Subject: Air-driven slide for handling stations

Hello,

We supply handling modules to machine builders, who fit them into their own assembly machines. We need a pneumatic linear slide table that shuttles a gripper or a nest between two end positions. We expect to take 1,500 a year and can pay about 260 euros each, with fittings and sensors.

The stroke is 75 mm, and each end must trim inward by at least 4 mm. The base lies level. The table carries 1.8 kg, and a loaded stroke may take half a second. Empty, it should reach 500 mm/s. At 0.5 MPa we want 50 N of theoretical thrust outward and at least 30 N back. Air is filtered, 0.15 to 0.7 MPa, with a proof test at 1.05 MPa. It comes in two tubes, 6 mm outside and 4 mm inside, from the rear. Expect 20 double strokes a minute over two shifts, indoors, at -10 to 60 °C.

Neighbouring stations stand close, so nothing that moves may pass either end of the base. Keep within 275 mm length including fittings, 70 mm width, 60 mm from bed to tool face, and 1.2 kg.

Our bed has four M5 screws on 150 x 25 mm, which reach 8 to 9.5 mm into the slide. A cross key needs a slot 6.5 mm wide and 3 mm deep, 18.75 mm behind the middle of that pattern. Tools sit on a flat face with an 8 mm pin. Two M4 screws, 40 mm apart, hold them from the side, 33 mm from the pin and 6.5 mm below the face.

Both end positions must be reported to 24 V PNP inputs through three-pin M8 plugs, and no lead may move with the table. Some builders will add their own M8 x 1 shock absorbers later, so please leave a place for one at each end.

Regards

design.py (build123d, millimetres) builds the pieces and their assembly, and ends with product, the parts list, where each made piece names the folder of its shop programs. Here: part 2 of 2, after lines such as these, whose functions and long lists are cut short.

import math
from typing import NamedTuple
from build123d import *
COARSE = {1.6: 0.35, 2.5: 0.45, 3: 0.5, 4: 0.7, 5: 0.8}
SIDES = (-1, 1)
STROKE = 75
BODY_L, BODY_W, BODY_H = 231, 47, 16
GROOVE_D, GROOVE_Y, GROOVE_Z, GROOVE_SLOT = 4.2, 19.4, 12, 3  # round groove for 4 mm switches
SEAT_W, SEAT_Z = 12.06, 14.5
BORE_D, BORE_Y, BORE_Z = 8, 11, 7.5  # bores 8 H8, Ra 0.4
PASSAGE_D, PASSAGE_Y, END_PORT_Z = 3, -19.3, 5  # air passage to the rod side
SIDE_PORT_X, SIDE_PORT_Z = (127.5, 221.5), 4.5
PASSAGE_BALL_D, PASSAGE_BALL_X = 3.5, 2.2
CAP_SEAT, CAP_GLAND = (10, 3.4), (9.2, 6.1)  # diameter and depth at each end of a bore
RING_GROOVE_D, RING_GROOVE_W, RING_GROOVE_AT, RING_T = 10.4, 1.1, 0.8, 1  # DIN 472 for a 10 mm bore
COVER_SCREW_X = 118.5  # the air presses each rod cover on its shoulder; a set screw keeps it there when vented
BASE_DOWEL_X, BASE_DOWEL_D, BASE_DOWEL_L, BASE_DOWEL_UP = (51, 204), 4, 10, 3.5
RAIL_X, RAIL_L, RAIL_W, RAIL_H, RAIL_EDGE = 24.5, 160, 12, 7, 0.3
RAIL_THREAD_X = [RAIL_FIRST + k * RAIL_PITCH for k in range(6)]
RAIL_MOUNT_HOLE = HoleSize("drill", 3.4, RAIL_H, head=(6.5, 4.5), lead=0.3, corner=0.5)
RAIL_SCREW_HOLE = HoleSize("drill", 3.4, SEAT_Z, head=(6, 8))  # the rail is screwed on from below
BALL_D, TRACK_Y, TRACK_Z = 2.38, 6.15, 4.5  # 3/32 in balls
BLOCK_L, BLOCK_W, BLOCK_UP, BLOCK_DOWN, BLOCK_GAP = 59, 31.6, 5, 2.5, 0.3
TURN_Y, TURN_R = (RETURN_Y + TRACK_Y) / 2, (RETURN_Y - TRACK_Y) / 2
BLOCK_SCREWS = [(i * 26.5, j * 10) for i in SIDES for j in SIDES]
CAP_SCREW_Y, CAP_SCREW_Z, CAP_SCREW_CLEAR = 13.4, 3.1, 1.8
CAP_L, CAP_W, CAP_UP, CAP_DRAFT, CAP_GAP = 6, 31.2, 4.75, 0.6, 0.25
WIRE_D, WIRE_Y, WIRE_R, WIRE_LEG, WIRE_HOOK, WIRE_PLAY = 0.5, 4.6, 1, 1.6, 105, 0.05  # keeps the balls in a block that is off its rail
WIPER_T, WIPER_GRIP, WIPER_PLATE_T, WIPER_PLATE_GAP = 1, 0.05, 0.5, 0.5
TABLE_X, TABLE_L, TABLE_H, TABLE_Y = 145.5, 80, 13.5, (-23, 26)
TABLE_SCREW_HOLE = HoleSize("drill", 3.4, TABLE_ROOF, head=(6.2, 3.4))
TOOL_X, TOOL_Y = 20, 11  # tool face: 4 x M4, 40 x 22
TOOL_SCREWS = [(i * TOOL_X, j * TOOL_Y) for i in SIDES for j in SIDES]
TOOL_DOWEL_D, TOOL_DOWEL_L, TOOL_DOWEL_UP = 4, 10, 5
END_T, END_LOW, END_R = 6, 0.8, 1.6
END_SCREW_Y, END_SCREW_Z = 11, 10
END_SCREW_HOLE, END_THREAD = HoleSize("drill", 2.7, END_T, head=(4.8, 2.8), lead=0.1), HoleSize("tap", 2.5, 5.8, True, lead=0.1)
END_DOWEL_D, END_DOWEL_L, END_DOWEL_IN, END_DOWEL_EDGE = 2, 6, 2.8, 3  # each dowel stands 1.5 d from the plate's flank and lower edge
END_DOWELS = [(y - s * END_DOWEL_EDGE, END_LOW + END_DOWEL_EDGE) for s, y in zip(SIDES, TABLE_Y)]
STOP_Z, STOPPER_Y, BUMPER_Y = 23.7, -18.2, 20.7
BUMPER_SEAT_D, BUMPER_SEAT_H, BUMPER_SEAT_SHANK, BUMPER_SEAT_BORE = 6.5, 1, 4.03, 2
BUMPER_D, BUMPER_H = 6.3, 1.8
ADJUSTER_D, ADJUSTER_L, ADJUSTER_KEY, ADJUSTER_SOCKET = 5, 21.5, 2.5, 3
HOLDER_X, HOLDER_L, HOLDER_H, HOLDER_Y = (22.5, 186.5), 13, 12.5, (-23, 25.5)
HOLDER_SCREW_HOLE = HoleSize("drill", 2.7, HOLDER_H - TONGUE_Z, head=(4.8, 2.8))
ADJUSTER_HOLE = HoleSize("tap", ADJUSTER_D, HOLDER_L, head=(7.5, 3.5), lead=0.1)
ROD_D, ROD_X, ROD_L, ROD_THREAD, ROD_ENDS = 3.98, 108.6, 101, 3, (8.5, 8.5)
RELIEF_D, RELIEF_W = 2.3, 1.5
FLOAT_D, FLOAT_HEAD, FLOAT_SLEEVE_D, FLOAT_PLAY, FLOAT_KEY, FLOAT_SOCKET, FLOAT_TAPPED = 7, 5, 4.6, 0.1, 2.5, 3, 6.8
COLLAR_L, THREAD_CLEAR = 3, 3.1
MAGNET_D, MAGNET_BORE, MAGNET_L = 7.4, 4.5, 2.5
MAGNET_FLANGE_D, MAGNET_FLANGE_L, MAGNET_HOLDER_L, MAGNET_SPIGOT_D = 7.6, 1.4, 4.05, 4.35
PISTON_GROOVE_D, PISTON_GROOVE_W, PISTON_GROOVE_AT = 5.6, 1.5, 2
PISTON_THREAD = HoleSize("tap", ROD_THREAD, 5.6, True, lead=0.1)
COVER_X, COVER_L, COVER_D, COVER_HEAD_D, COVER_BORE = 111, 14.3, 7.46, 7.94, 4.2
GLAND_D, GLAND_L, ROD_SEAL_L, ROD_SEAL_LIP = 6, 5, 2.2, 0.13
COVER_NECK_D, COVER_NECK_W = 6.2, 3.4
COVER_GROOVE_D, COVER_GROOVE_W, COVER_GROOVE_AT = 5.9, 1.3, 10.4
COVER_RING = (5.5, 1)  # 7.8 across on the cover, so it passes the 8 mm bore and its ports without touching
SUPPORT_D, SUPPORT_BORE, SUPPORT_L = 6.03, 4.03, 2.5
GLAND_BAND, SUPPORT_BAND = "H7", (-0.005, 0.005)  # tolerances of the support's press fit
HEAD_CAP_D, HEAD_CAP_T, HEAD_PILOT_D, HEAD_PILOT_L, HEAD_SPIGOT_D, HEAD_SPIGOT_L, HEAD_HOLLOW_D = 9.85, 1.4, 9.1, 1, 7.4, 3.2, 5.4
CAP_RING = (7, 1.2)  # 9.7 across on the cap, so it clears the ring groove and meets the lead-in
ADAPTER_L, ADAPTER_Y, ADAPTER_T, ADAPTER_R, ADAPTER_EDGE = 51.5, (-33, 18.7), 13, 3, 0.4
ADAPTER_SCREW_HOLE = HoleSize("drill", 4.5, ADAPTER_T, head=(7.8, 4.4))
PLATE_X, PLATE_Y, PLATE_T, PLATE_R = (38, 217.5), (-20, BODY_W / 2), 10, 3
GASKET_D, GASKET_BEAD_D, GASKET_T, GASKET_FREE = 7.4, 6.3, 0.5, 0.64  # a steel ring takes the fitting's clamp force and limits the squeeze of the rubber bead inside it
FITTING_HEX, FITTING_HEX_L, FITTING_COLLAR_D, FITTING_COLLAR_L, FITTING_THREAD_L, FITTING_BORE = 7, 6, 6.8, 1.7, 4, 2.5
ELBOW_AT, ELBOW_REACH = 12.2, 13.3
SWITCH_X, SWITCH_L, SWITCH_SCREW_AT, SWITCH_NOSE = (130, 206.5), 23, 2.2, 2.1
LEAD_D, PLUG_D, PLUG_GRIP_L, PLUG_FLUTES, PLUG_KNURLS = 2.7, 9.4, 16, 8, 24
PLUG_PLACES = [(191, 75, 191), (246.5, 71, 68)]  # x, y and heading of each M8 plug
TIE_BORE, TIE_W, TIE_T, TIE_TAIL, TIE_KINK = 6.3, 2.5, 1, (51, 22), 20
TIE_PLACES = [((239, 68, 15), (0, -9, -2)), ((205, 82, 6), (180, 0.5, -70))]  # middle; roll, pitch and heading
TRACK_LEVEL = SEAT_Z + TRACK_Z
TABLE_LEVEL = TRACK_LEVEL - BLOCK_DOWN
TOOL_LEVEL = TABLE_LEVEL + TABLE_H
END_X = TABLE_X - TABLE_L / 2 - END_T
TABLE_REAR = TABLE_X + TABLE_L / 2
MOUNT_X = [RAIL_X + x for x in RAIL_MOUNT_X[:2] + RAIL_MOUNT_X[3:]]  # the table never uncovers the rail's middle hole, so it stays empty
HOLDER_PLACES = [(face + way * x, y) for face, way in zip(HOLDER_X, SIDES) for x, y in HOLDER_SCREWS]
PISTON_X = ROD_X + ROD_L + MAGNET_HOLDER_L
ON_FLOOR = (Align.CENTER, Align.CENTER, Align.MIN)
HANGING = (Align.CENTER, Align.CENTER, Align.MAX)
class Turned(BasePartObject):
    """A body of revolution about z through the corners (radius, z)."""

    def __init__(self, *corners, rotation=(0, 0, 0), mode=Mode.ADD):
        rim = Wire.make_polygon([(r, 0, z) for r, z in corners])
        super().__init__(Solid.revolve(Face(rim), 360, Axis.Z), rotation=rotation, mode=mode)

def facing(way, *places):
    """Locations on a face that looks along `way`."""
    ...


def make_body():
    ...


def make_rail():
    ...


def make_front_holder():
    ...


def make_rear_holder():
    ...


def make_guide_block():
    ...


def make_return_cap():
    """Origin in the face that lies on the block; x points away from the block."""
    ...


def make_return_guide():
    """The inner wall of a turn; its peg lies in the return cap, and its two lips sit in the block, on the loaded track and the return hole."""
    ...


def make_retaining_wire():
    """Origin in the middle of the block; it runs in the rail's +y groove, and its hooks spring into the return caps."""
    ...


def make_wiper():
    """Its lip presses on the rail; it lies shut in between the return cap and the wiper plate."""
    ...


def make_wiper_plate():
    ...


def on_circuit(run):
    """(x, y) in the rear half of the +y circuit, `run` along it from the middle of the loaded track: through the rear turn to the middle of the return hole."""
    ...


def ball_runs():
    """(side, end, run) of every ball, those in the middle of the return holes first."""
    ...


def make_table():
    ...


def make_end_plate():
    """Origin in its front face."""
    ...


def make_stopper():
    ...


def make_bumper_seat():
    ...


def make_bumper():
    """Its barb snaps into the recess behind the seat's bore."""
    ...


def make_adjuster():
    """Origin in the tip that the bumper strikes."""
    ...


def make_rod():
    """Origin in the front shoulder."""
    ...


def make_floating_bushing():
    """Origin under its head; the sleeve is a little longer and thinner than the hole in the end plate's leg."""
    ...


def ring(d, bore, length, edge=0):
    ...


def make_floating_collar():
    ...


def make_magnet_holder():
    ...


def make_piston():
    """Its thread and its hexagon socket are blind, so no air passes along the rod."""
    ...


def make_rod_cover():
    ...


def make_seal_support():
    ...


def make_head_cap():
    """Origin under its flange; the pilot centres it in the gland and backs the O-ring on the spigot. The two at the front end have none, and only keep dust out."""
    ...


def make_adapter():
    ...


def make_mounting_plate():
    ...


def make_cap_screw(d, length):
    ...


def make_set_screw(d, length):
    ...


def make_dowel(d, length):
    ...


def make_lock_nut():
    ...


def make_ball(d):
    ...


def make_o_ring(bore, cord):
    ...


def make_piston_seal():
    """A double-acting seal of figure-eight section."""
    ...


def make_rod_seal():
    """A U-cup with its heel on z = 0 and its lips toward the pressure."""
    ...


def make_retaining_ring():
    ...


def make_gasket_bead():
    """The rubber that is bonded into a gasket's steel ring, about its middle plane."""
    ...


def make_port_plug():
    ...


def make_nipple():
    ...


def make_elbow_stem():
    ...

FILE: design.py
def make_elbow_body():
    """It swivels on its stem; the socket for 6 mm tube looks along -y."""
    with BuildPart() as elbow:
        with Locations((0, 0, FITTING_HEX_L + FITTING_COLLAR_L)):
            Cylinder(3.8, ELBOW_AT - FITTING_HEX_L - FITTING_COLLAR_L, align=ON_FLOOR)
        with facing((0, -1, 0), (0, 0, ELBOW_AT)):
            Sphere(3.7)
            Turned((0, 0.5), (3.6, 0.5), (3.6, 2.2), (4.4, 2.5), (4.4, 4.3), (5.25, 4.7), (5.25, ELBOW_REACH), (0, ELBOW_REACH))
            Turned((0, -1.6), (1.6, -1.6), (1.6, 3), (3.05, 3), (3.05, 9), (3.7, 9), (3.7, ELBOW_REACH), (0, ELBOW_REACH), mode=Mode.SUBTRACT)
        Cylinder(2.4, FITTING_HEX_L + 3.5, align=ON_FLOOR, mode=Mode.SUBTRACT)
        Cylinder(FITTING_BORE / 2, ELBOW_AT, align=ON_FLOOR, mode=Mode.SUBTRACT)
    return elbow.part


def make_release_ring():
    with BuildPart() as sleeve:
        with facing((0, -1, 0), (0, -ELBOW_REACH, ELBOW_AT)):
            Turned((3.05, -4.5), (3.7, -4.5), (3.7, 0.6), (4.8, 0.6), (4.8, 1.6), (4.4, 2), (3.4, 2), (3.05, 1.6))
    return sleeve.part


def make_switch():
    """Origin at its tip, on the groove's axis; its nose fills the slot toward -y."""
    with BuildPart() as switch:
        with BuildSketch(Plane.YZ):
            Circle(GROOVE_D / 2 - 0.02)
            Rectangle(SWITCH_NOSE, GROOVE_SLOT - 0.1, align=(Align.MAX, Align.CENTER))
        extrude(amount=SWITCH_L)
        with facing((0, -1, 0), (SWITCH_SCREW_AT, 0, 0)):
            Cylinder(1.25, 2 * GROOVE_D, mode=Mode.SUBTRACT)
        with Locations((SWITCH_L - 5, -SWITCH_NOSE, 0)):  # lamp window
            Box(2.5, 0.4, 1.4, mode=Mode.SUBTRACT)
    return switch.part


def make_plug_grip():
    """Origin where the lead enters."""
    with BuildPart() as grip:
        Turned((0, 0), (2.4, 0), (2.9, 2.5), (4.1, 3.5), (PLUG_D / 2, 9), (PLUG_D / 2, PLUG_GRIP_L), (0, PLUG_GRIP_L))
        with Locations((0, 0, PLUG_GRIP_L - 1)):
            with PolarLocations(PLUG_D / 2 + 1.2, PLUG_FLUTES, start_angle=180 / PLUG_FLUTES):
                Cylinder(1.6, PLUG_GRIP_L, align=HANGING, mode=Mode.SUBTRACT)
    return grip.part


def make_plug_coupling():
    """M8 x 1 coupling round three pins."""
    with BuildPart() as coupling:
        Turned((0, 0), (3.4, 0), (3.4, 0.8), (PLUG_D / 2, 0.8), (PLUG_D / 2, 4.5), (4, 4.8), (4, 10.5), (2.9, 10.5), (2.9, 4.5), (0, 4.5))
        with Locations((0, 0, 4.5)):
            with PolarLocations(1.6, 3):
                Cylinder(0.5, 5, align=ON_FLOOR)
        with PolarLocations(PLUG_D / 2, PLUG_KNURLS, start_angle=180 / PLUG_KNURLS):
            Box(0.4, 0.4, 5, rotation=(0, 0, 45), align=ON_FLOOR, mode=Mode.SUBTRACT)
    return coupling.part


def make_cable_tie():
    """Drawn tight round the leads, which run along y; its tail is left on."""
    r = TIE_BORE / 2
    with BuildPart() as tie:
        with BuildSketch(Plane.XZ):
            Circle(r + TIE_T)
            with Locations((0, r)):
                Rectangle(TIE_TAIL[0], TIE_T, align=(Align.MIN, Align.MIN))
            with Locations(Location((TIE_TAIL[0] - TIE_T / 2, r), -TIE_KINK)):
                Rectangle(TIE_TAIL[1], TIE_T, align=(Align.MIN, Align.MIN))
        extrude(amount=TIE_W / 2, both=True)
        with Locations((r + TIE_T, 0, r + TIE_T / 2)):
            Box(3.5, 4.5, 4)
        Cylinder(r, 2 * TIE_W, rotation=(90, 0, 0), mode=Mode.SUBTRACT)
    return tie.part


def at(x, y, level):
    """A place on the slide, by its level above the body's underside."""
    return Pos(x, y, PLATE_T + level)


def spot(x, y, level):
    return [x, y, PLATE_T + level]


if __name__ == "__main__":
    REARWARD, FORWARD, TO_PORT_SIDE, TO_SWITCH_SIDE, DOWNWARD = Rot(0, 90, 0), Rot(0, -90, 0), Rot(-90, 0, 0), Rot(90, 0, 0), Rot(180, 0, 0)
    BORES = [s * BORE_Y for s in SIDES]
    BORE_ENDS = [at(x, y, BORE_Z) * way for x, way in ((BODY_L, REARWARD), (0, FORWARD)) for y in BORES]
    BLOCK_ENDS = [at(TABLE_X, 0, TRACK_LEVEL) * Rot(0, 0, turn) * Pos(BLOCK_L / 2, 0, 0) for turn in (180, 0)]
    BALL_PLACES = [(end * on_circuit(run)[0], side * on_circuit(run)[1]) for side, end, run in ball_runs()]
    STRIKE_FACES = [(END_X, FORWARD), (TABLE_REAR, REARWARD)]
    BUMPER_OUT = BUMPER_SEAT_H + BUMPER_H
    SIDE_PORTS = [at(x, BODY_W / 2 + GASKET_T, SIDE_PORT_Z) * TO_PORT_SIDE for x in SIDE_PORT_X]
    END_PORTS = [at(BODY_L + GASKET_T, y, END_PORT_Z) * REARWARD for y in (0, PASSAGE_Y)]
    PLUGS = [Pos(x, y, PLUG_D / 2) * Rot(0, 0, heading) * REARWARD for x, y, heading in PLUG_PLACES]
    TIES = [Pos(*place) * Rot(Z=heading) * Rot(Y=pitch) * Rot(X=roll) for place, (roll, pitch, heading) in TIE_PLACES]
    SWITCH_SCREW_TOP = -GROOVE_Y + math.sqrt((GROOVE_D / 2) ** 2 - 0.95 ** 2) - 4
    ball, cap, guide, wiper, wiper_plate = make_ball(BALL_D), make_return_cap(), make_return_guide(), make_wiper(), make_wiper_plate()

    assembly = Compound(children=[
        at(0, 0, 0) * make_body(),  # Body-1
        make_mounting_plate(),  # Mounting plate-1
        *[at(x, 0, BASE_DOWEL_UP - BASE_DOWEL_L) * make_dowel(BASE_DOWEL_D, BASE_DOWEL_L) for x in BASE_DOWEL_X],  # Base dowel
        at(RAIL_X, 0, SEAT_Z) * make_rail(),  # Rail-1
        *[at(RAIL_X + x, 0, RAIL_SCREW_HOLE.head[1]) * DOWNWARD * make_cap_screw(3, 12) for x in RAIL_THREAD_X],  # Rail screw
        *[at(x, 0, SEAT_Z + RAIL_H - RAIL_MOUNT_HOLE.head[1]) * make_cap_screw(3, 25) for x in MOUNT_X],  # Mounting screw
        at(HOLDER_X[0], 0, BODY_H) * make_front_holder(),  # Front holder-1
        at(HOLDER_X[1], 0, BODY_H) * make_rear_holder(),  # Rear holder-1
        *[at(x, y, BODY_H + HOLDER_H - HOLDER_SCREW_HOLE.head[1]) * make_cap_screw(2.5, 16) for x, y in HOLDER_PLACES],  # Holder screw
        at(END_X - BUMPER_OUT - STROKE, BUMPER_Y, STOP_Z) * FORWARD * make_adjuster(),  # Adjuster-1
        at(TABLE_REAR + BUMPER_OUT, BUMPER_Y, STOP_Z) * REARWARD * make_adjuster(),  # Adjuster-2
        at(HOLDER_X[0] - HOLDER_L, BUMPER_Y, STOP_Z) * FORWARD * make_lock_nut(),  # Lock nut-1
        at(HOLDER_X[1] + HOLDER_L, BUMPER_Y, STOP_Z) * REARWARD * make_lock_nut(),  # Lock nut-2
        *[at(COVER_X, y, BORE_Z) * REARWARD * make_rod_cover() for y in BORES],  # Rod cover
        *[at(COVER_X, y, BORE_Z) * REARWARD * make_seal_support() for y in BORES],  # Seal support
        *[at(COVER_X + SUPPORT_L, y, BORE_Z) * REARWARD * make_rod_seal() for y in BORES],  # Rod seal
        *[at(COVER_X + COVER_GROOVE_AT + COVER_GROOVE_W / 2, y, BORE_Z) * REARWARD * make_o_ring(*COVER_RING) for y in BORES],  # Cover O-ring
        *[at(COVER_SCREW_X, y, BORE_Z - COVER_NECK_D / 2 - 4) * DOWNWARD * make_set_screw(3, 4) for y in BORES],  # Cover screw
        *[end * Pos(0, 0, -CAP_SEAT[1]) * make_head_cap() for end in BORE_ENDS],  # Head cap
        *[end * Pos(0, 0, -(CAP_SEAT[1] + HEAD_PILOT_L + CAP_GLAND[1]) / 2) * make_o_ring(*CAP_RING) for end in BORE_ENDS[:2]],  # Cap O-ring
        *[end * Pos(0, 0, -RING_GROOVE_AT - RING_GROOVE_W) * make_retaining_ring() for end in BORE_ENDS],  # Retaining ring
        at(PASSAGE_BALL_X, PASSAGE_Y, END_PORT_Z) * make_ball(PASSAGE_BALL_D),  # Passage ball-1
        *[port * Pos(0, 0, -GASKET_T / 2) * make_gasket_bead() for port in SIDE_PORTS + END_PORTS],  # Port gasket
        *[port * Pos(0, 0, -GASKET_T) * ring(GASKET_D, GASKET_BEAD_D, GASKET_T) for port in SIDE_PORTS + END_PORTS],  # Gasket ring
        *[port * make_port_plug() for port in SIDE_PORTS],  # Port plug
        END_PORTS[0] * make_elbow_stem(),  # Elbow stem-1
        END_PORTS[0] * make_elbow_body(),  # Elbow body-1
        END_PORTS[0] * make_release_ring(),  # Release ring-1
        END_PORTS[1] * make_nipple(),  # Nipple-1
        *[at(x, -GROOVE_Y, GROOVE_Z) * make_switch() for x in SWITCH_X],  # Switch
        *[at(x + SWITCH_SCREW_AT, SWITCH_SCREW_TOP, GROOVE_Z) * TO_SWITCH_SIDE * make_set_screw(2.5, 4) for x in SWITCH_X],  # Switch screw
        *[plug * make_plug_grip() for plug in PLUGS],  # Plug grip
        *[plug * Pos(0, 0, PLUG_GRIP_L) * make_plug_coupling() for plug in PLUGS],  # Plug coupling
        *[place * make_cable_tie() for place in TIES],  # Cable tie
        at(TABLE_X, 0, TRACK_LEVEL) * make_guide_block(),  # Guide block-1
        *[at(TABLE_X + x, y, TRACK_LEVEL) * ball for x, y in BALL_PLACES],  # Ball
        *[end * Pos(0, s * TURN_Y, 0) * guide for end in BLOCK_ENDS for s in SIDES],  # Return guide
        *[end * cap for end in BLOCK_ENDS],  # Return cap
        *[at(TABLE_X, 0, TRACK_LEVEL) * Rot(0, 0, turn) * make_retaining_wire() for turn in (180, 0)],  # Retaining wire
        *[end * Pos(CAP_L, 0, 0) * wiper for end in BLOCK_ENDS],  # Wiper
        *[end * Pos(CAP_L + WIPER_T, 0, 0) * wiper_plate for end in BLOCK_ENDS],  # Wiper plate
        *[end * Pos(CAP_L + WIPER_T + WIPER_PLATE_T, s * CAP_SCREW_Y, CAP_SCREW_Z) * REARWARD * make_cap_screw(1.6, 10) for end in BLOCK_ENDS for s in SIDES],  # Cap screw
        at(TABLE_X, 0, TABLE_LEVEL) * make_table(),  # Table-1
        *[at(TABLE_X + x, y, TOOL_LEVEL - TABLE_SCREW_HOLE.head[1]) * make_cap_screw(3, 6) for x, y in BLOCK_SCREWS],  # Table screw
        at(END_X, 0, TABLE_LEVEL) * make_end_plate(),  # End plate-1
        *[at(END_X + END_SCREW_HOLE.head[1], s * END_SCREW_Y, TABLE_LEVEL + END_SCREW_Z) * FORWARD * make_cap_screw(2.5, 8) for s in SIDES],  # End plate screw
        *[at(END_X + END_T + END_DOWEL_IN, y, TABLE_LEVEL + z) * FORWARD * make_dowel(END_DOWEL_D, END_DOWEL_L) for y, z in END_DOWELS],  # End plate dowel
        *[at(x, STOPPER_Y, STOP_Z) * way * make_stopper() for x, way in STRIKE_FACES],  # Stopper
        *[at(x, BUMPER_Y, STOP_Z) * way * make_bumper_seat() for x, way in STRIKE_FACES],  # Bumper seat
        *[at(x, BUMPER_Y, STOP_Z) * way * Pos(0, 0, BUMPER_SEAT_H) * make_bumper() for x, way in STRIKE_FACES],  # Bumper
        *[at(ROD_X, y, BORE_Z) * REARWARD * make_rod() for y in BORES],  # Rod
        *[at(END_X, y, BORE_Z) * FORWARD * make_floating_bushing() for y in BORES],  # Floating bushing
        *[at(ROD_X - COLLAR_L, y, BORE_Z) * REARWARD * make_floating_collar() for y in BORES],  # Floating collar
        *[at(ROD_X + ROD_L, y, BORE_Z) * REARWARD * make_magnet_holder() for y in BORES],  # Magnet holder
        at(ROD_X + ROD_L + MAGNET_FLANGE_L, BORES[0], BORE_Z) * REARWARD * ring(MAGNET_D, MAGNET_BORE, MAGNET_L),  # Magnet-1
        *[at(PISTON_X, y, BORE_Z) * REARWARD * make_piston() for y in BORES],  # Piston
        *[at(PISTON_X + PISTON_GROOVE_AT + PISTON_GROOVE_W / 2, y, BORE_Z) * REARWARD * make_piston_seal() for y in BORES],  # Piston seal
        at(TABLE_X, 0, TOOL_LEVEL) * make_adapter(),  # Adapter-1
        *[at(TABLE_X + s * TOOL_X, 0, TOOL_LEVEL + TOOL_DOWEL_UP - TOOL_DOWEL_L) * make_dowel(TOOL_DOWEL_D, TOOL_DOWEL_L) for s in SIDES],  # Adapter dowel
        *[at(TABLE_X + x, y, TOOL_LEVEL + ADAPTER_T - ADAPTER_SCREW_HOLE.head[1]) * make_cap_screw(4, 14) for x, y in TOOL_SCREWS],  # Adapter screw
    ])

    def copies(name, count, first=1):
        return [f"{name}-{k}" for k in range(first, first + count)]

    def made(name, material, finish, *threads):
        return {name: {"folder": name.lower().replace(" ", "_"), "material": material, "finish": finish, **({"threads": list(threads)} if threads else {})}}

    def thread(male, d, start, end):
        return {"male": male, "d": d, "pitch": COARSE[d], "from": start, "to": end}

    def put(names, way, travel):
        return {"put": names if isinstance(names, list) else [names], "from": way, "travel": travel}

    def feed_ball(k, side, end, run):
        """A ball comes up through the rail channel into the loaded track, and is pushed on round the turn."""
        stations = [r for r in (BLOCK_L / 2 + math.pi * TURN_R * n / 8 for n in range(8, -1, -1)) if r < run]
        points = [on_circuit(r) for r in (run, *stations)]
        points.append((points[-1][0], 0))
        return {"put": [f"Ball-{k}"], "path": [*[[end * (b[0] - a[0]), side * (b[1] - a[1]), 0] for a, b in zip(points, points[1:])], [0, 0, -8]]}

    FRONT, REAR, UP, DOWN, SWITCH_SIDE, PORT_SIDE = [-1, 0, 0], [1, 0, 0], [0, 0, 1], [0, 0, -1], [0, -1, 0], [0, 1, 0]
    ANODISED, EXTRUDED, PLATE_STOCK = "aluminium", "aluminium 6063-T6", "aluminium 6061-T6"
    PORT_THREAD = thread(True, 5, [0, 0, 0], [0, 0, -FITTING_THREAD_L])
    GASKET = "M5 port gasket, stainless steel ring with a bonded NBR bead"
    ELBOW, M8_PLUG = "push-in swivel elbow M5 for 6 mm tube, 1 MPa", "M8 x 1 plug, 3 pins, moulded on the lead"
    LEAD_ENDS = [([x, y, PLUG_D / 2], [math.cos(math.radians(heading)), math.sin(math.radians(heading)), 0]) for x, y, heading in PLUG_PLACES]

    def strand(tie, side, level):
        """Where one of the four strands passes through a cable tie."""
        return tuple((TIES[tie] * Pos(side * LEAD_D / 2, 0, level * LEAD_D / 2)).position)

    LEAD_WAYS = [
        [(166, -20.6, 22), (178, -23.8, 22.5), (193, -25.5, 26), (205, -22, 30), (219, -11.5, 34.5), (232, -1.5, 41), (241, 9, 44), (247.5, 22, 43), (248.5, 35, 38), (245.5, 49.5, 25.5),
         strand(0, 1, 1), (236.5, 84, 12.5), (223, 91, 6.5), strand(1, -1, -1), (193, 74.5, 9), (195, 63, 9), (207, 57.5, 8), (221, 55, 6.5), (234.5, 56, 10.5),
         strand(0, 1, -1), (236, 80.5, 5.5), (222, 86.5, 2), strand(1, -1, 1)],
        [(239, -19.5, 23.5), (247.5, -14.5, 26.5), (251, -4, 31.5), (250, 10, 35), (245.5, 24, 39), (243, 38, 39), (239.5, 52, 27.5),
         strand(0, -1, 1), (230.5, 82, 14), (219.5, 85, 9.5), strand(1, 1, -1), (197.5, 71.5, 11), (201, 63, 16), (213, 59, 17), (228.5, 56, 14.5),
         strand(0, -1, -1), (230.5, 79, 7.5), (217.5, 81.5, 3.5), strand(1, 1, 1), (197.5, 72.5, 3.5), (199, 62, 1.6), (212, 55, 1.6), (226, 51, 1.6), (239, 56, 2.5)],
    ]

    def lead(switch_x, way, end):
        points = [spot(switch_x + SWITCH_L, -GROOVE_Y, GROOVE_Z), *map(list, way), end[0]]
        ways = [REAR, *[list((Vector(b) - Vector(a)).normalized()) for a, b in zip(points, points[2:])], end[1]]
        return {"d": LEAD_D, "finish": "#a9a9a2 plastic", "through": [["frame", p, w] for p, w in zip(points, ways)]}

    product = {
        "name": "Air slide table, 2 x 8 mm bore, 75 mm stroke",
        "yearly": 1500,
        "pieces": {
            **made("Body", EXTRUDED, ANODISED),
            **made("Table", EXTRUDED, ANODISED),
            **made("End plate", PLATE_STOCK, ANODISED),
            **made("Front holder", PLATE_STOCK, ANODISED, thread(False, ADJUSTER_D, [-ADJUSTER_HOLE.head[1], BUMPER_Y, STOP_Z - BODY_H], [-HOLDER_L, BUMPER_Y, STOP_Z - BODY_H])),
            **made("Rear holder", PLATE_STOCK, ANODISED, thread(False, ADJUSTER_D, [ADJUSTER_HOLE.head[1], BUMPER_Y, STOP_Z - BODY_H], [HOLDER_L, BUMPER_Y, STOP_Z - BODY_H])),
            **made("Adapter", PLATE_STOCK, ANODISED),
            **made("Mounting plate", PLATE_STOCK, ANODISED),
            **made("Rail", "stainless steel 420", "dark grey steel"),
            **made("Guide block", "stainless steel 420", "stainless steel"),
            **made("Return cap", "acetal (POM)", "black plastic"),
            **made("Return guide", "acetal (POM)", "white plastic"),
            "Retaining wire": {"folder": "retaining_wire", "material": "stainless spring steel 301", "finish": "stainless steel", "flexible": True},
            **made("Wiper", "rubber NBR", "black rubber"),
            **made("Wiper plate", "stainless steel 304", "stainless steel"),
            **made("Adjuster", "stainless steel 303", "dark grey steel", thread(True, ADJUSTER_D, [0, 0, 0], [0, 0, ADJUSTER_L])),
            **made("Stopper", "stainless steel 420", "stainless steel"),
            **made("Bumper seat", "stainless steel 303", "stainless steel"),
            **made("Bumper", "TPU", "#a8925e plastic"),
            **made("Rod", "stainless steel 303", "stainless steel", thread(True, ROD_THREAD, [0, 0, -ROD_ENDS[0]], [0, 0, -RELIEF_W]),
                   thread(True, ROD_THREAD, [0, 0, ROD_L + RELIEF_W], [0, 0, ROD_L + ROD_ENDS[1]])),
            **made("Floating bushing", "stainless steel 303", "stainless steel", thread(False, ROD_THREAD, [0, 0, -END_T - FLOAT_PLAY], [0, 0, FLOAT_TAPPED - END_T - FLOAT_PLAY])),
            **made("Floating collar", "stainless steel 303", "stainless steel"),
            **made("Magnet holder", PLATE_STOCK, "aluminium"),
            **made("Piston", "brass C360", "brass", thread(False, ROD_THREAD, [0, 0, 0], [0, 0, PISTON_THREAD.depth])),
            **made("Rod cover", PLATE_STOCK, ANODISED),
            **made("Seal support", "brass C360", "brass"),
            **made("Head cap", "acetal (POM)", "black plastic"),
            "Ball": {"bought": f"BALL {BALL_D}"},
            "Passage ball": {"bought": f"BALL {PASSAGE_BALL_D}"},
            "Rail screw": {"bought": "ISO4762 M3x12"},
            "Mounting screw": {"bought": "ISO4762 M3x25", "finish": "blackened steel"},
            "Holder screw": {"bought": "ISO4762 M2.5x16", "finish": "zinc steel"},
            "Table screw": {"bought": "ISO4762 M3x6", "finish": "zinc steel"},
            "End plate screw": {"bought": "ISO4762 M2.5x8", "finish": "zinc steel"},
            "Cap screw": {"bought": "ISO4762 M1.6x10"},
            "Adapter screw": {"bought": "ISO4762 M4x14", "finish": "stainless steel"},
            "Cover screw": {"bought": "ISO4026 M3x4"},
            "Switch screw": {"bought": "ISO4026 M2.5x4", "finish": "blackened steel"},
            "Lock nut": {"bought": "ISO4035 M5", "finish": "zinc steel"},
            "Base dowel": {"bought": f"ISO2338 {BASE_DOWEL_D}x{BASE_DOWEL_L}"},
            "Adapter dowel": {"bought": f"ISO2338 {TOOL_DOWEL_D}x{TOOL_DOWEL_L}"},
            "End plate dowel": {"bought": f"ISO2338 {END_DOWEL_D}x{END_DOWEL_L}"},
            "Cover O-ring": {"bought": "ORING {}x{}".format(*COVER_RING), "material": "rubber NBR"},
            "Cap O-ring": {"bought": "ORING {}x{}".format(*CAP_RING), "material": "rubber NBR"},
            "Piston seal": {"bought": "pneumatic piston seal 8 x 5.6 x 1, NBR", "material": "rubber NBR", "finish": "black rubber", "grams": 0.03},
            "Rod seal": {"bought": "U-cup rod seal 4 x 6 x 2.2, NBR", "material": "rubber NBR", "finish": "black rubber", "grams": 0.04},
            "Retaining ring": {"bought": "DIN 472 retaining ring 10 x 1", "material": "spring steel", "finish": "blackened steel", "grams": 0.26, "flexible": True},
            "Magnet": {"bought": "NdFeB ring magnet 7.4 x 4.5 x 2.5", "finish": "nickel", "grams": 0.5},
            "Port gasket": {"bought": GASKET, "material": "rubber NBR", "finish": "black rubber", "grams": 0.01},
            "Gasket ring": {"bought": GASKET, "material": "stainless steel 304", "finish": "stainless steel", "grams": 0.05},
            "Port plug": {"bought": "M5 port plug, cross-recessed hexagon head", "material": "brass C360", "finish": "nickel", "grams": 1.6, "threads": [PORT_THREAD]},
            "Nipple": {"bought": "M5 barb nipple for 6 x 4 mm tube", "material": "brass C360", "finish": "nickel", "grams": 2.5, "threads": [PORT_THREAD]},
            "Elbow stem": {"bought": ELBOW, "material": "brass C360", "finish": "nickel", "grams": 2.6, "threads": [PORT_THREAD]},
            "Elbow body": {"bought": ELBOW, "material": "PBT-GF30", "finish": "#e6e3da plastic", "grams": 1.4},
            "Release ring": {"bought": ELBOW, "material": "acetal (POM)", "finish": "#e8481c plastic", "grams": 0.2},
            "Switch": {"bought": "solid-state magnetic cylinder switch for 4 mm round groove, PNP, 24 V DC 80 mA, with 0.5 m lead", "material": "PBT-GF30", "finish": "white plastic", "grams": 0.6,
                       "threads": [thread(False, 2.5, [SWITCH_SCREW_AT, -SWITCH_NOSE, 0], [SWITCH_SCREW_AT, GROOVE_D / 2, 0])]},
            "Plug grip": {"bought": M8_PLUG, "material": "PVC", "finish": "#8e8e88 plastic", "grams": 1.5},
            "Plug coupling": {"bought": M8_PLUG, "material": "brass C360", "finish": "nickel", "grams": 3},
            "Cable tie": {"bought": "cable tie 2.5 x 100", "material": "PA6", "finish": "black plastic", "grams": 0.3},
        },
        # rail and block are gauged as a pair, and take the grade of ball (steps of 0.001) that leaves no play and 0.001 of preload at most
        "bodies": {
            "frame": ["Body-1"],
            "carriage": ["Table-1", "End plate-1", "Guide block-1", "Adapter-1", "Magnet-1", *copies("Ball", len(BALL_PLACES)),
                         *[c for name in ("Return guide", "Cap screw", "Table screw", "Adapter screw") for c in copies(name, 4)],
                         *[c for name in ("Return cap", "Retaining wire", "Wiper", "Wiper plate", "End plate screw", "End plate dowel", "Stopper", "Bumper seat", "Bumper", "Rod", "Floating bushing",
                                          "Floating collar", "Magnet holder", "Piston", "Piston seal", "Adapter dowel") for c in copies(name, 2)]],
        },
        # each piston is tightened to 0.45 N m against the rod's flats with strong thread locker; each floating bushing to 0.45 N m against the piston's socket with medium, so it comes off first
        "joins": [
            ["Passage ball-1", "Body-1", "press"],
            *[[c, "Body-1", "snap"] for c in copies("Retaining ring", 4)],
            *[[c, "Mounting plate-1", "press"] for c in copies("Base dowel", 2)],
            *[[c, "Table-1", "press"] for c in copies("Adapter dowel", 2) + copies("End plate dowel", 2)],
            *[[f"{name}-{k}", host, "press"] for name in ("Stopper", "Bumper seat") for k, host in ((1, "End plate-1"), (2, "Table-1"))],
            *[[f"Seal support-{k}", f"Rod cover-{k}", "press"] for k in (1, 2)],
            *[[f"Bumper-{k}", f"Bumper seat-{k}", "snap"] for k in (1, 2)],
            *[[wire, cap, "snap"] for wire in copies("Retaining wire", 2) for cap in copies("Return cap", 2)],
        ],
        # each seal support holds its rod seal against the air by its press fit, so both faces are held close
        "tolerances": {"Rod cover": {"features": [{"at": [GLAND_D / 2, 0, SUPPORT_L / 2], "size": GLAND_BAND}]},
                       "Seal support": {"features": [{"at": [SUPPORT_D / 2, 0, SUPPORT_L / 2], "size": SUPPORT_BAND}]}},
        "joints": [{"name": "slide", "type": "slide", "on": "frame", "moves": "carriage", "at": spot(TABLE_X, 0, TRACK_LEVEL), "axis": FRONT, "range": [0, STROKE]}],
        # each adjuster takes up to 5 mm off the stroke; a bumper takes 0.04 J: 500 mm/s with the empty carriage, 190 mm/s with the full payload
        "stops": [{"joint": "slide", "at": 0, "between": ["Bumper-2", "Adjuster-2"]}, {"joint": "slide", "at": STROKE, "between": ["Bumper-1", "Adjuster-1"]}],
        "drives": [{"joint": "slide", "by": ["Body-1", "Piston-1"], "rated": 50, "peak": 70, "speed": 500, "brake": False}],
        "tools": [{"on": "Adapter-1", "at": spot(TABLE_X, 0, TOOL_LEVEL + ADAPTER_T), "payload_kg": 1.8}],
        "carries": [{"on": ["Adapter-1"], "newtons": 18}],
        # Air: 0.15 to 0.7 MPa from a 5/2 valve with two throttles outside; the elbow feeds the head side (out), the nipple the rod side (back).
        # The elbow is swivelled to the port side to take its tube, which then clears the nipple's.
        # Stop: the machine's stop circuit cuts its dump valve, which vents both ports.
        # Supply: 24 V DC, 10 mA for each switch, from the controller through the M8 plugs (pin 1 plus, 3 minus, 4 signal).
        # Each switch senses 6 mm behind its tip, where the magnet stands at its end of the stroke; it is set by sliding it along its groove.
        # Switch-1 (table out): lead 1 and plug 1 to a PNP input. Switch-2 (table back): lead 2 and plug 2 to a PNP input. No lead moves with the table.
        "cables": [lead(*each) for each in zip(SWITCH_X, LEAD_WAYS, LEAD_ENDS)],
        "order": [
            {"put": ["Body-1"]},
            put("Passage ball-1", FRONT, 10),

            *[step for k in (1, 2) for step in (
                {"group": f"cover {k}", "steps": [{"put": [f"Rod cover-{k}"]}, put(f"Rod seal-{k}", FRONT, 10), put(f"Seal support-{k}", FRONT, 10), put(f"Cover O-ring-{k}", REAR, 10)]},
                put(f"@cover {k}", REAR, 130),
                put(f"Cover screw-{k}", DOWN, 10),
                {"group": f"piston {k}", "steps": [{"put": [f"Rod-{k}"]}, put(f"Magnet holder-{k}", REAR, 15), *[put("Magnet-1", REAR, 15)] * (k == 1),
                                                   put(f"Piston-{k}", REAR, 15), put(f"Piston seal-{k}", REAR, 15)]},
                put(f"@piston {k}", REAR, 140))],
            put(copies("Floating collar", 2), FRONT, 115),
            put("Rail-1", UP, 15),
            put(copies("Rail screw", 6), DOWN, 25),
            {"group": "base", "steps": [{"put": ["Mounting plate-1"]}, put(copies("Base dowel", 2), UP, 15)]},
            put("@base", DOWN, 15),
            put(copies("Mounting screw", len(MOUNT_X)), UP, 35),
            # the block is closed at both ends, then lies on one flank after the other to be filled; each wire shuts its balls in
            {"group": "guide", "steps": [
                {"put": ["Guide block-1"]},
                *[step for k, way in ((1, FRONT), (2, REAR)) for step in (
                    put(copies("Return guide", 2, 2 * k - 1), way, 8),
                    put(f"Return cap-{k}", way, 12), put(f"Wiper-{k}", way, 8), put(f"Wiper plate-{k}", way, 8), put(copies("Cap screw", 2, 2 * k - 1), way, 15))],
                *[step for k, side in enumerate(SIDES, 1) for step in (
                    *[feed_ball(n, *ball) for n, ball in enumerate(ball_runs(), 1) if ball[0] == side],
                    {"put": [f"Retaining wire-{k}"], "path": [[0, -side * WIRE_Y, 0], [0, 0, -8]]})]]},
            put("@guide", REAR, 130),
            {"group": "table", "steps": [{"put": ["Table-1"]}, put(["Stopper-2", "Bumper seat-2"], REAR, 10), put("Bumper-2", REAR, 10),
                                         put(copies("End plate dowel", 2), FRONT, 10), put(copies("Adapter dowel", 2), UP, 15)]},
            put("@table", UP, 20),
            put(copies("Table screw", 4), UP, 15),
            {"group": "end plate", "steps": [{"put": ["End plate-1"]}, put(["Stopper-1", "Bumper seat-1"], FRONT, 10), put("Bumper-1", FRONT, 10)]},
            {"put": ["@end plate"], "path": [[-12, 0, 0], [0, 0, 35]]},
            put(copies("End plate screw", 2), FRONT, 15),
            # the bores are still open at the rear, so a second key holds each piston
            put(copies("Floating bushing", 2), FRONT, 110),
            *[step for k in (1, 2) for step in ({"group": f"head {k}", "steps": [{"put": [f"Head cap-{k}"]}, put(f"Cap O-ring-{k}", FRONT, 8)]}, put(f"@head {k}", REAR, 12))],
            put(copies("Retaining ring", 2), REAR, 8),
            put(copies("Head cap", 2, 3), FRONT, 12),
            put(copies("Retaining ring", 2, 3), FRONT, 8),
            put("Front holder-1", UP, 15),
            {"put": ["Rear holder-1"], "path": [[6, 0, 0], [0, 0, 20]]},
            put(copies("Holder screw", 8), UP, 25),
            put("Adjuster-1", FRONT, 25), put("Lock nut-1", FRONT, 15),
            put("Adjuster-2", REAR, 25), put("Lock nut-2", REAR, 15),
            put("Switch-1", REAR, 105), put("Switch-2", REAR, 30),
            put(copies("Switch screw", 2), SWITCH_SIDE, 10),
            *[put([f"Port gasket-{k}", f"Gasket ring-{k}"], way, 5) for k, way in enumerate((PORT_SIDE, PORT_SIDE, REAR, REAR), 1)],
            put(copies("Port plug", 2), PORT_SIDE, 10),
            put(["Elbow stem-1", "Elbow body-1", "Release ring-1"], REAR, 10), put("Nipple-1", REAR, 25),
            put("Adapter-1", UP, 15), put(copies("Adapter screw", 4), UP, 25),
            *[put([f"Plug grip-{k}", f"Plug coupling-{k}"], UP, 15) for k in (1, 2)],
            {"put": copies("Cable tie", 2), "in_place": "tied"},
        ],
        "show": [{"move": {"slide": STROKE}, "seconds": 1}, {"move": {"slide": STROKE}, "seconds": 0.5}, {"move": {"slide": 0}, "seconds": 1}, {"move": {"slide": 0}, "seconds": 0.5},
                 {"move": {"slide": STROKE}, "seconds": 1}, {"move": {"slide": STROKE}, "seconds": 0.5}, {"move": {"slide": 0}, "seconds": 1.5}],
        "spec": {
            "grams": 1030,  # 700 for the bare slide; adapter, mounting plate, fittings and switches are estimated
            "volts": 24,
            "mates": [["Body-1", "M5"], ["Table-1", "M4"], ["Mounting plate-1", "M5"]],
            "loads": [{"in": "Body-1", "bar": 7}, *[{"on": f"Adjuster-{k}", "newtons": 300, "way": way} for k, way in ((1, FRONT), (2, REAR))]],  # 300 N: the rated blow with the pistons' push
            "flows": [{"of": "air", "bar": 7, "in": spot(BODY_L + GASKET_T + ELBOW_AT, 2 - ELBOW_REACH, END_PORT_Z), "out": spot(SIDE_PORT_X[1], BORE_Y, BORE_Z + 3.3), "bore": 2},
                      {"of": "air", "bar": 7, "in": spot(BODY_L + FITTING_HEX_L, PASSAGE_Y, END_PORT_Z), "out": spot(SIDE_PORT_X[0] + 5, BORE_Y, BORE_Z + 3), "bore": 1.5}],
        },
    }
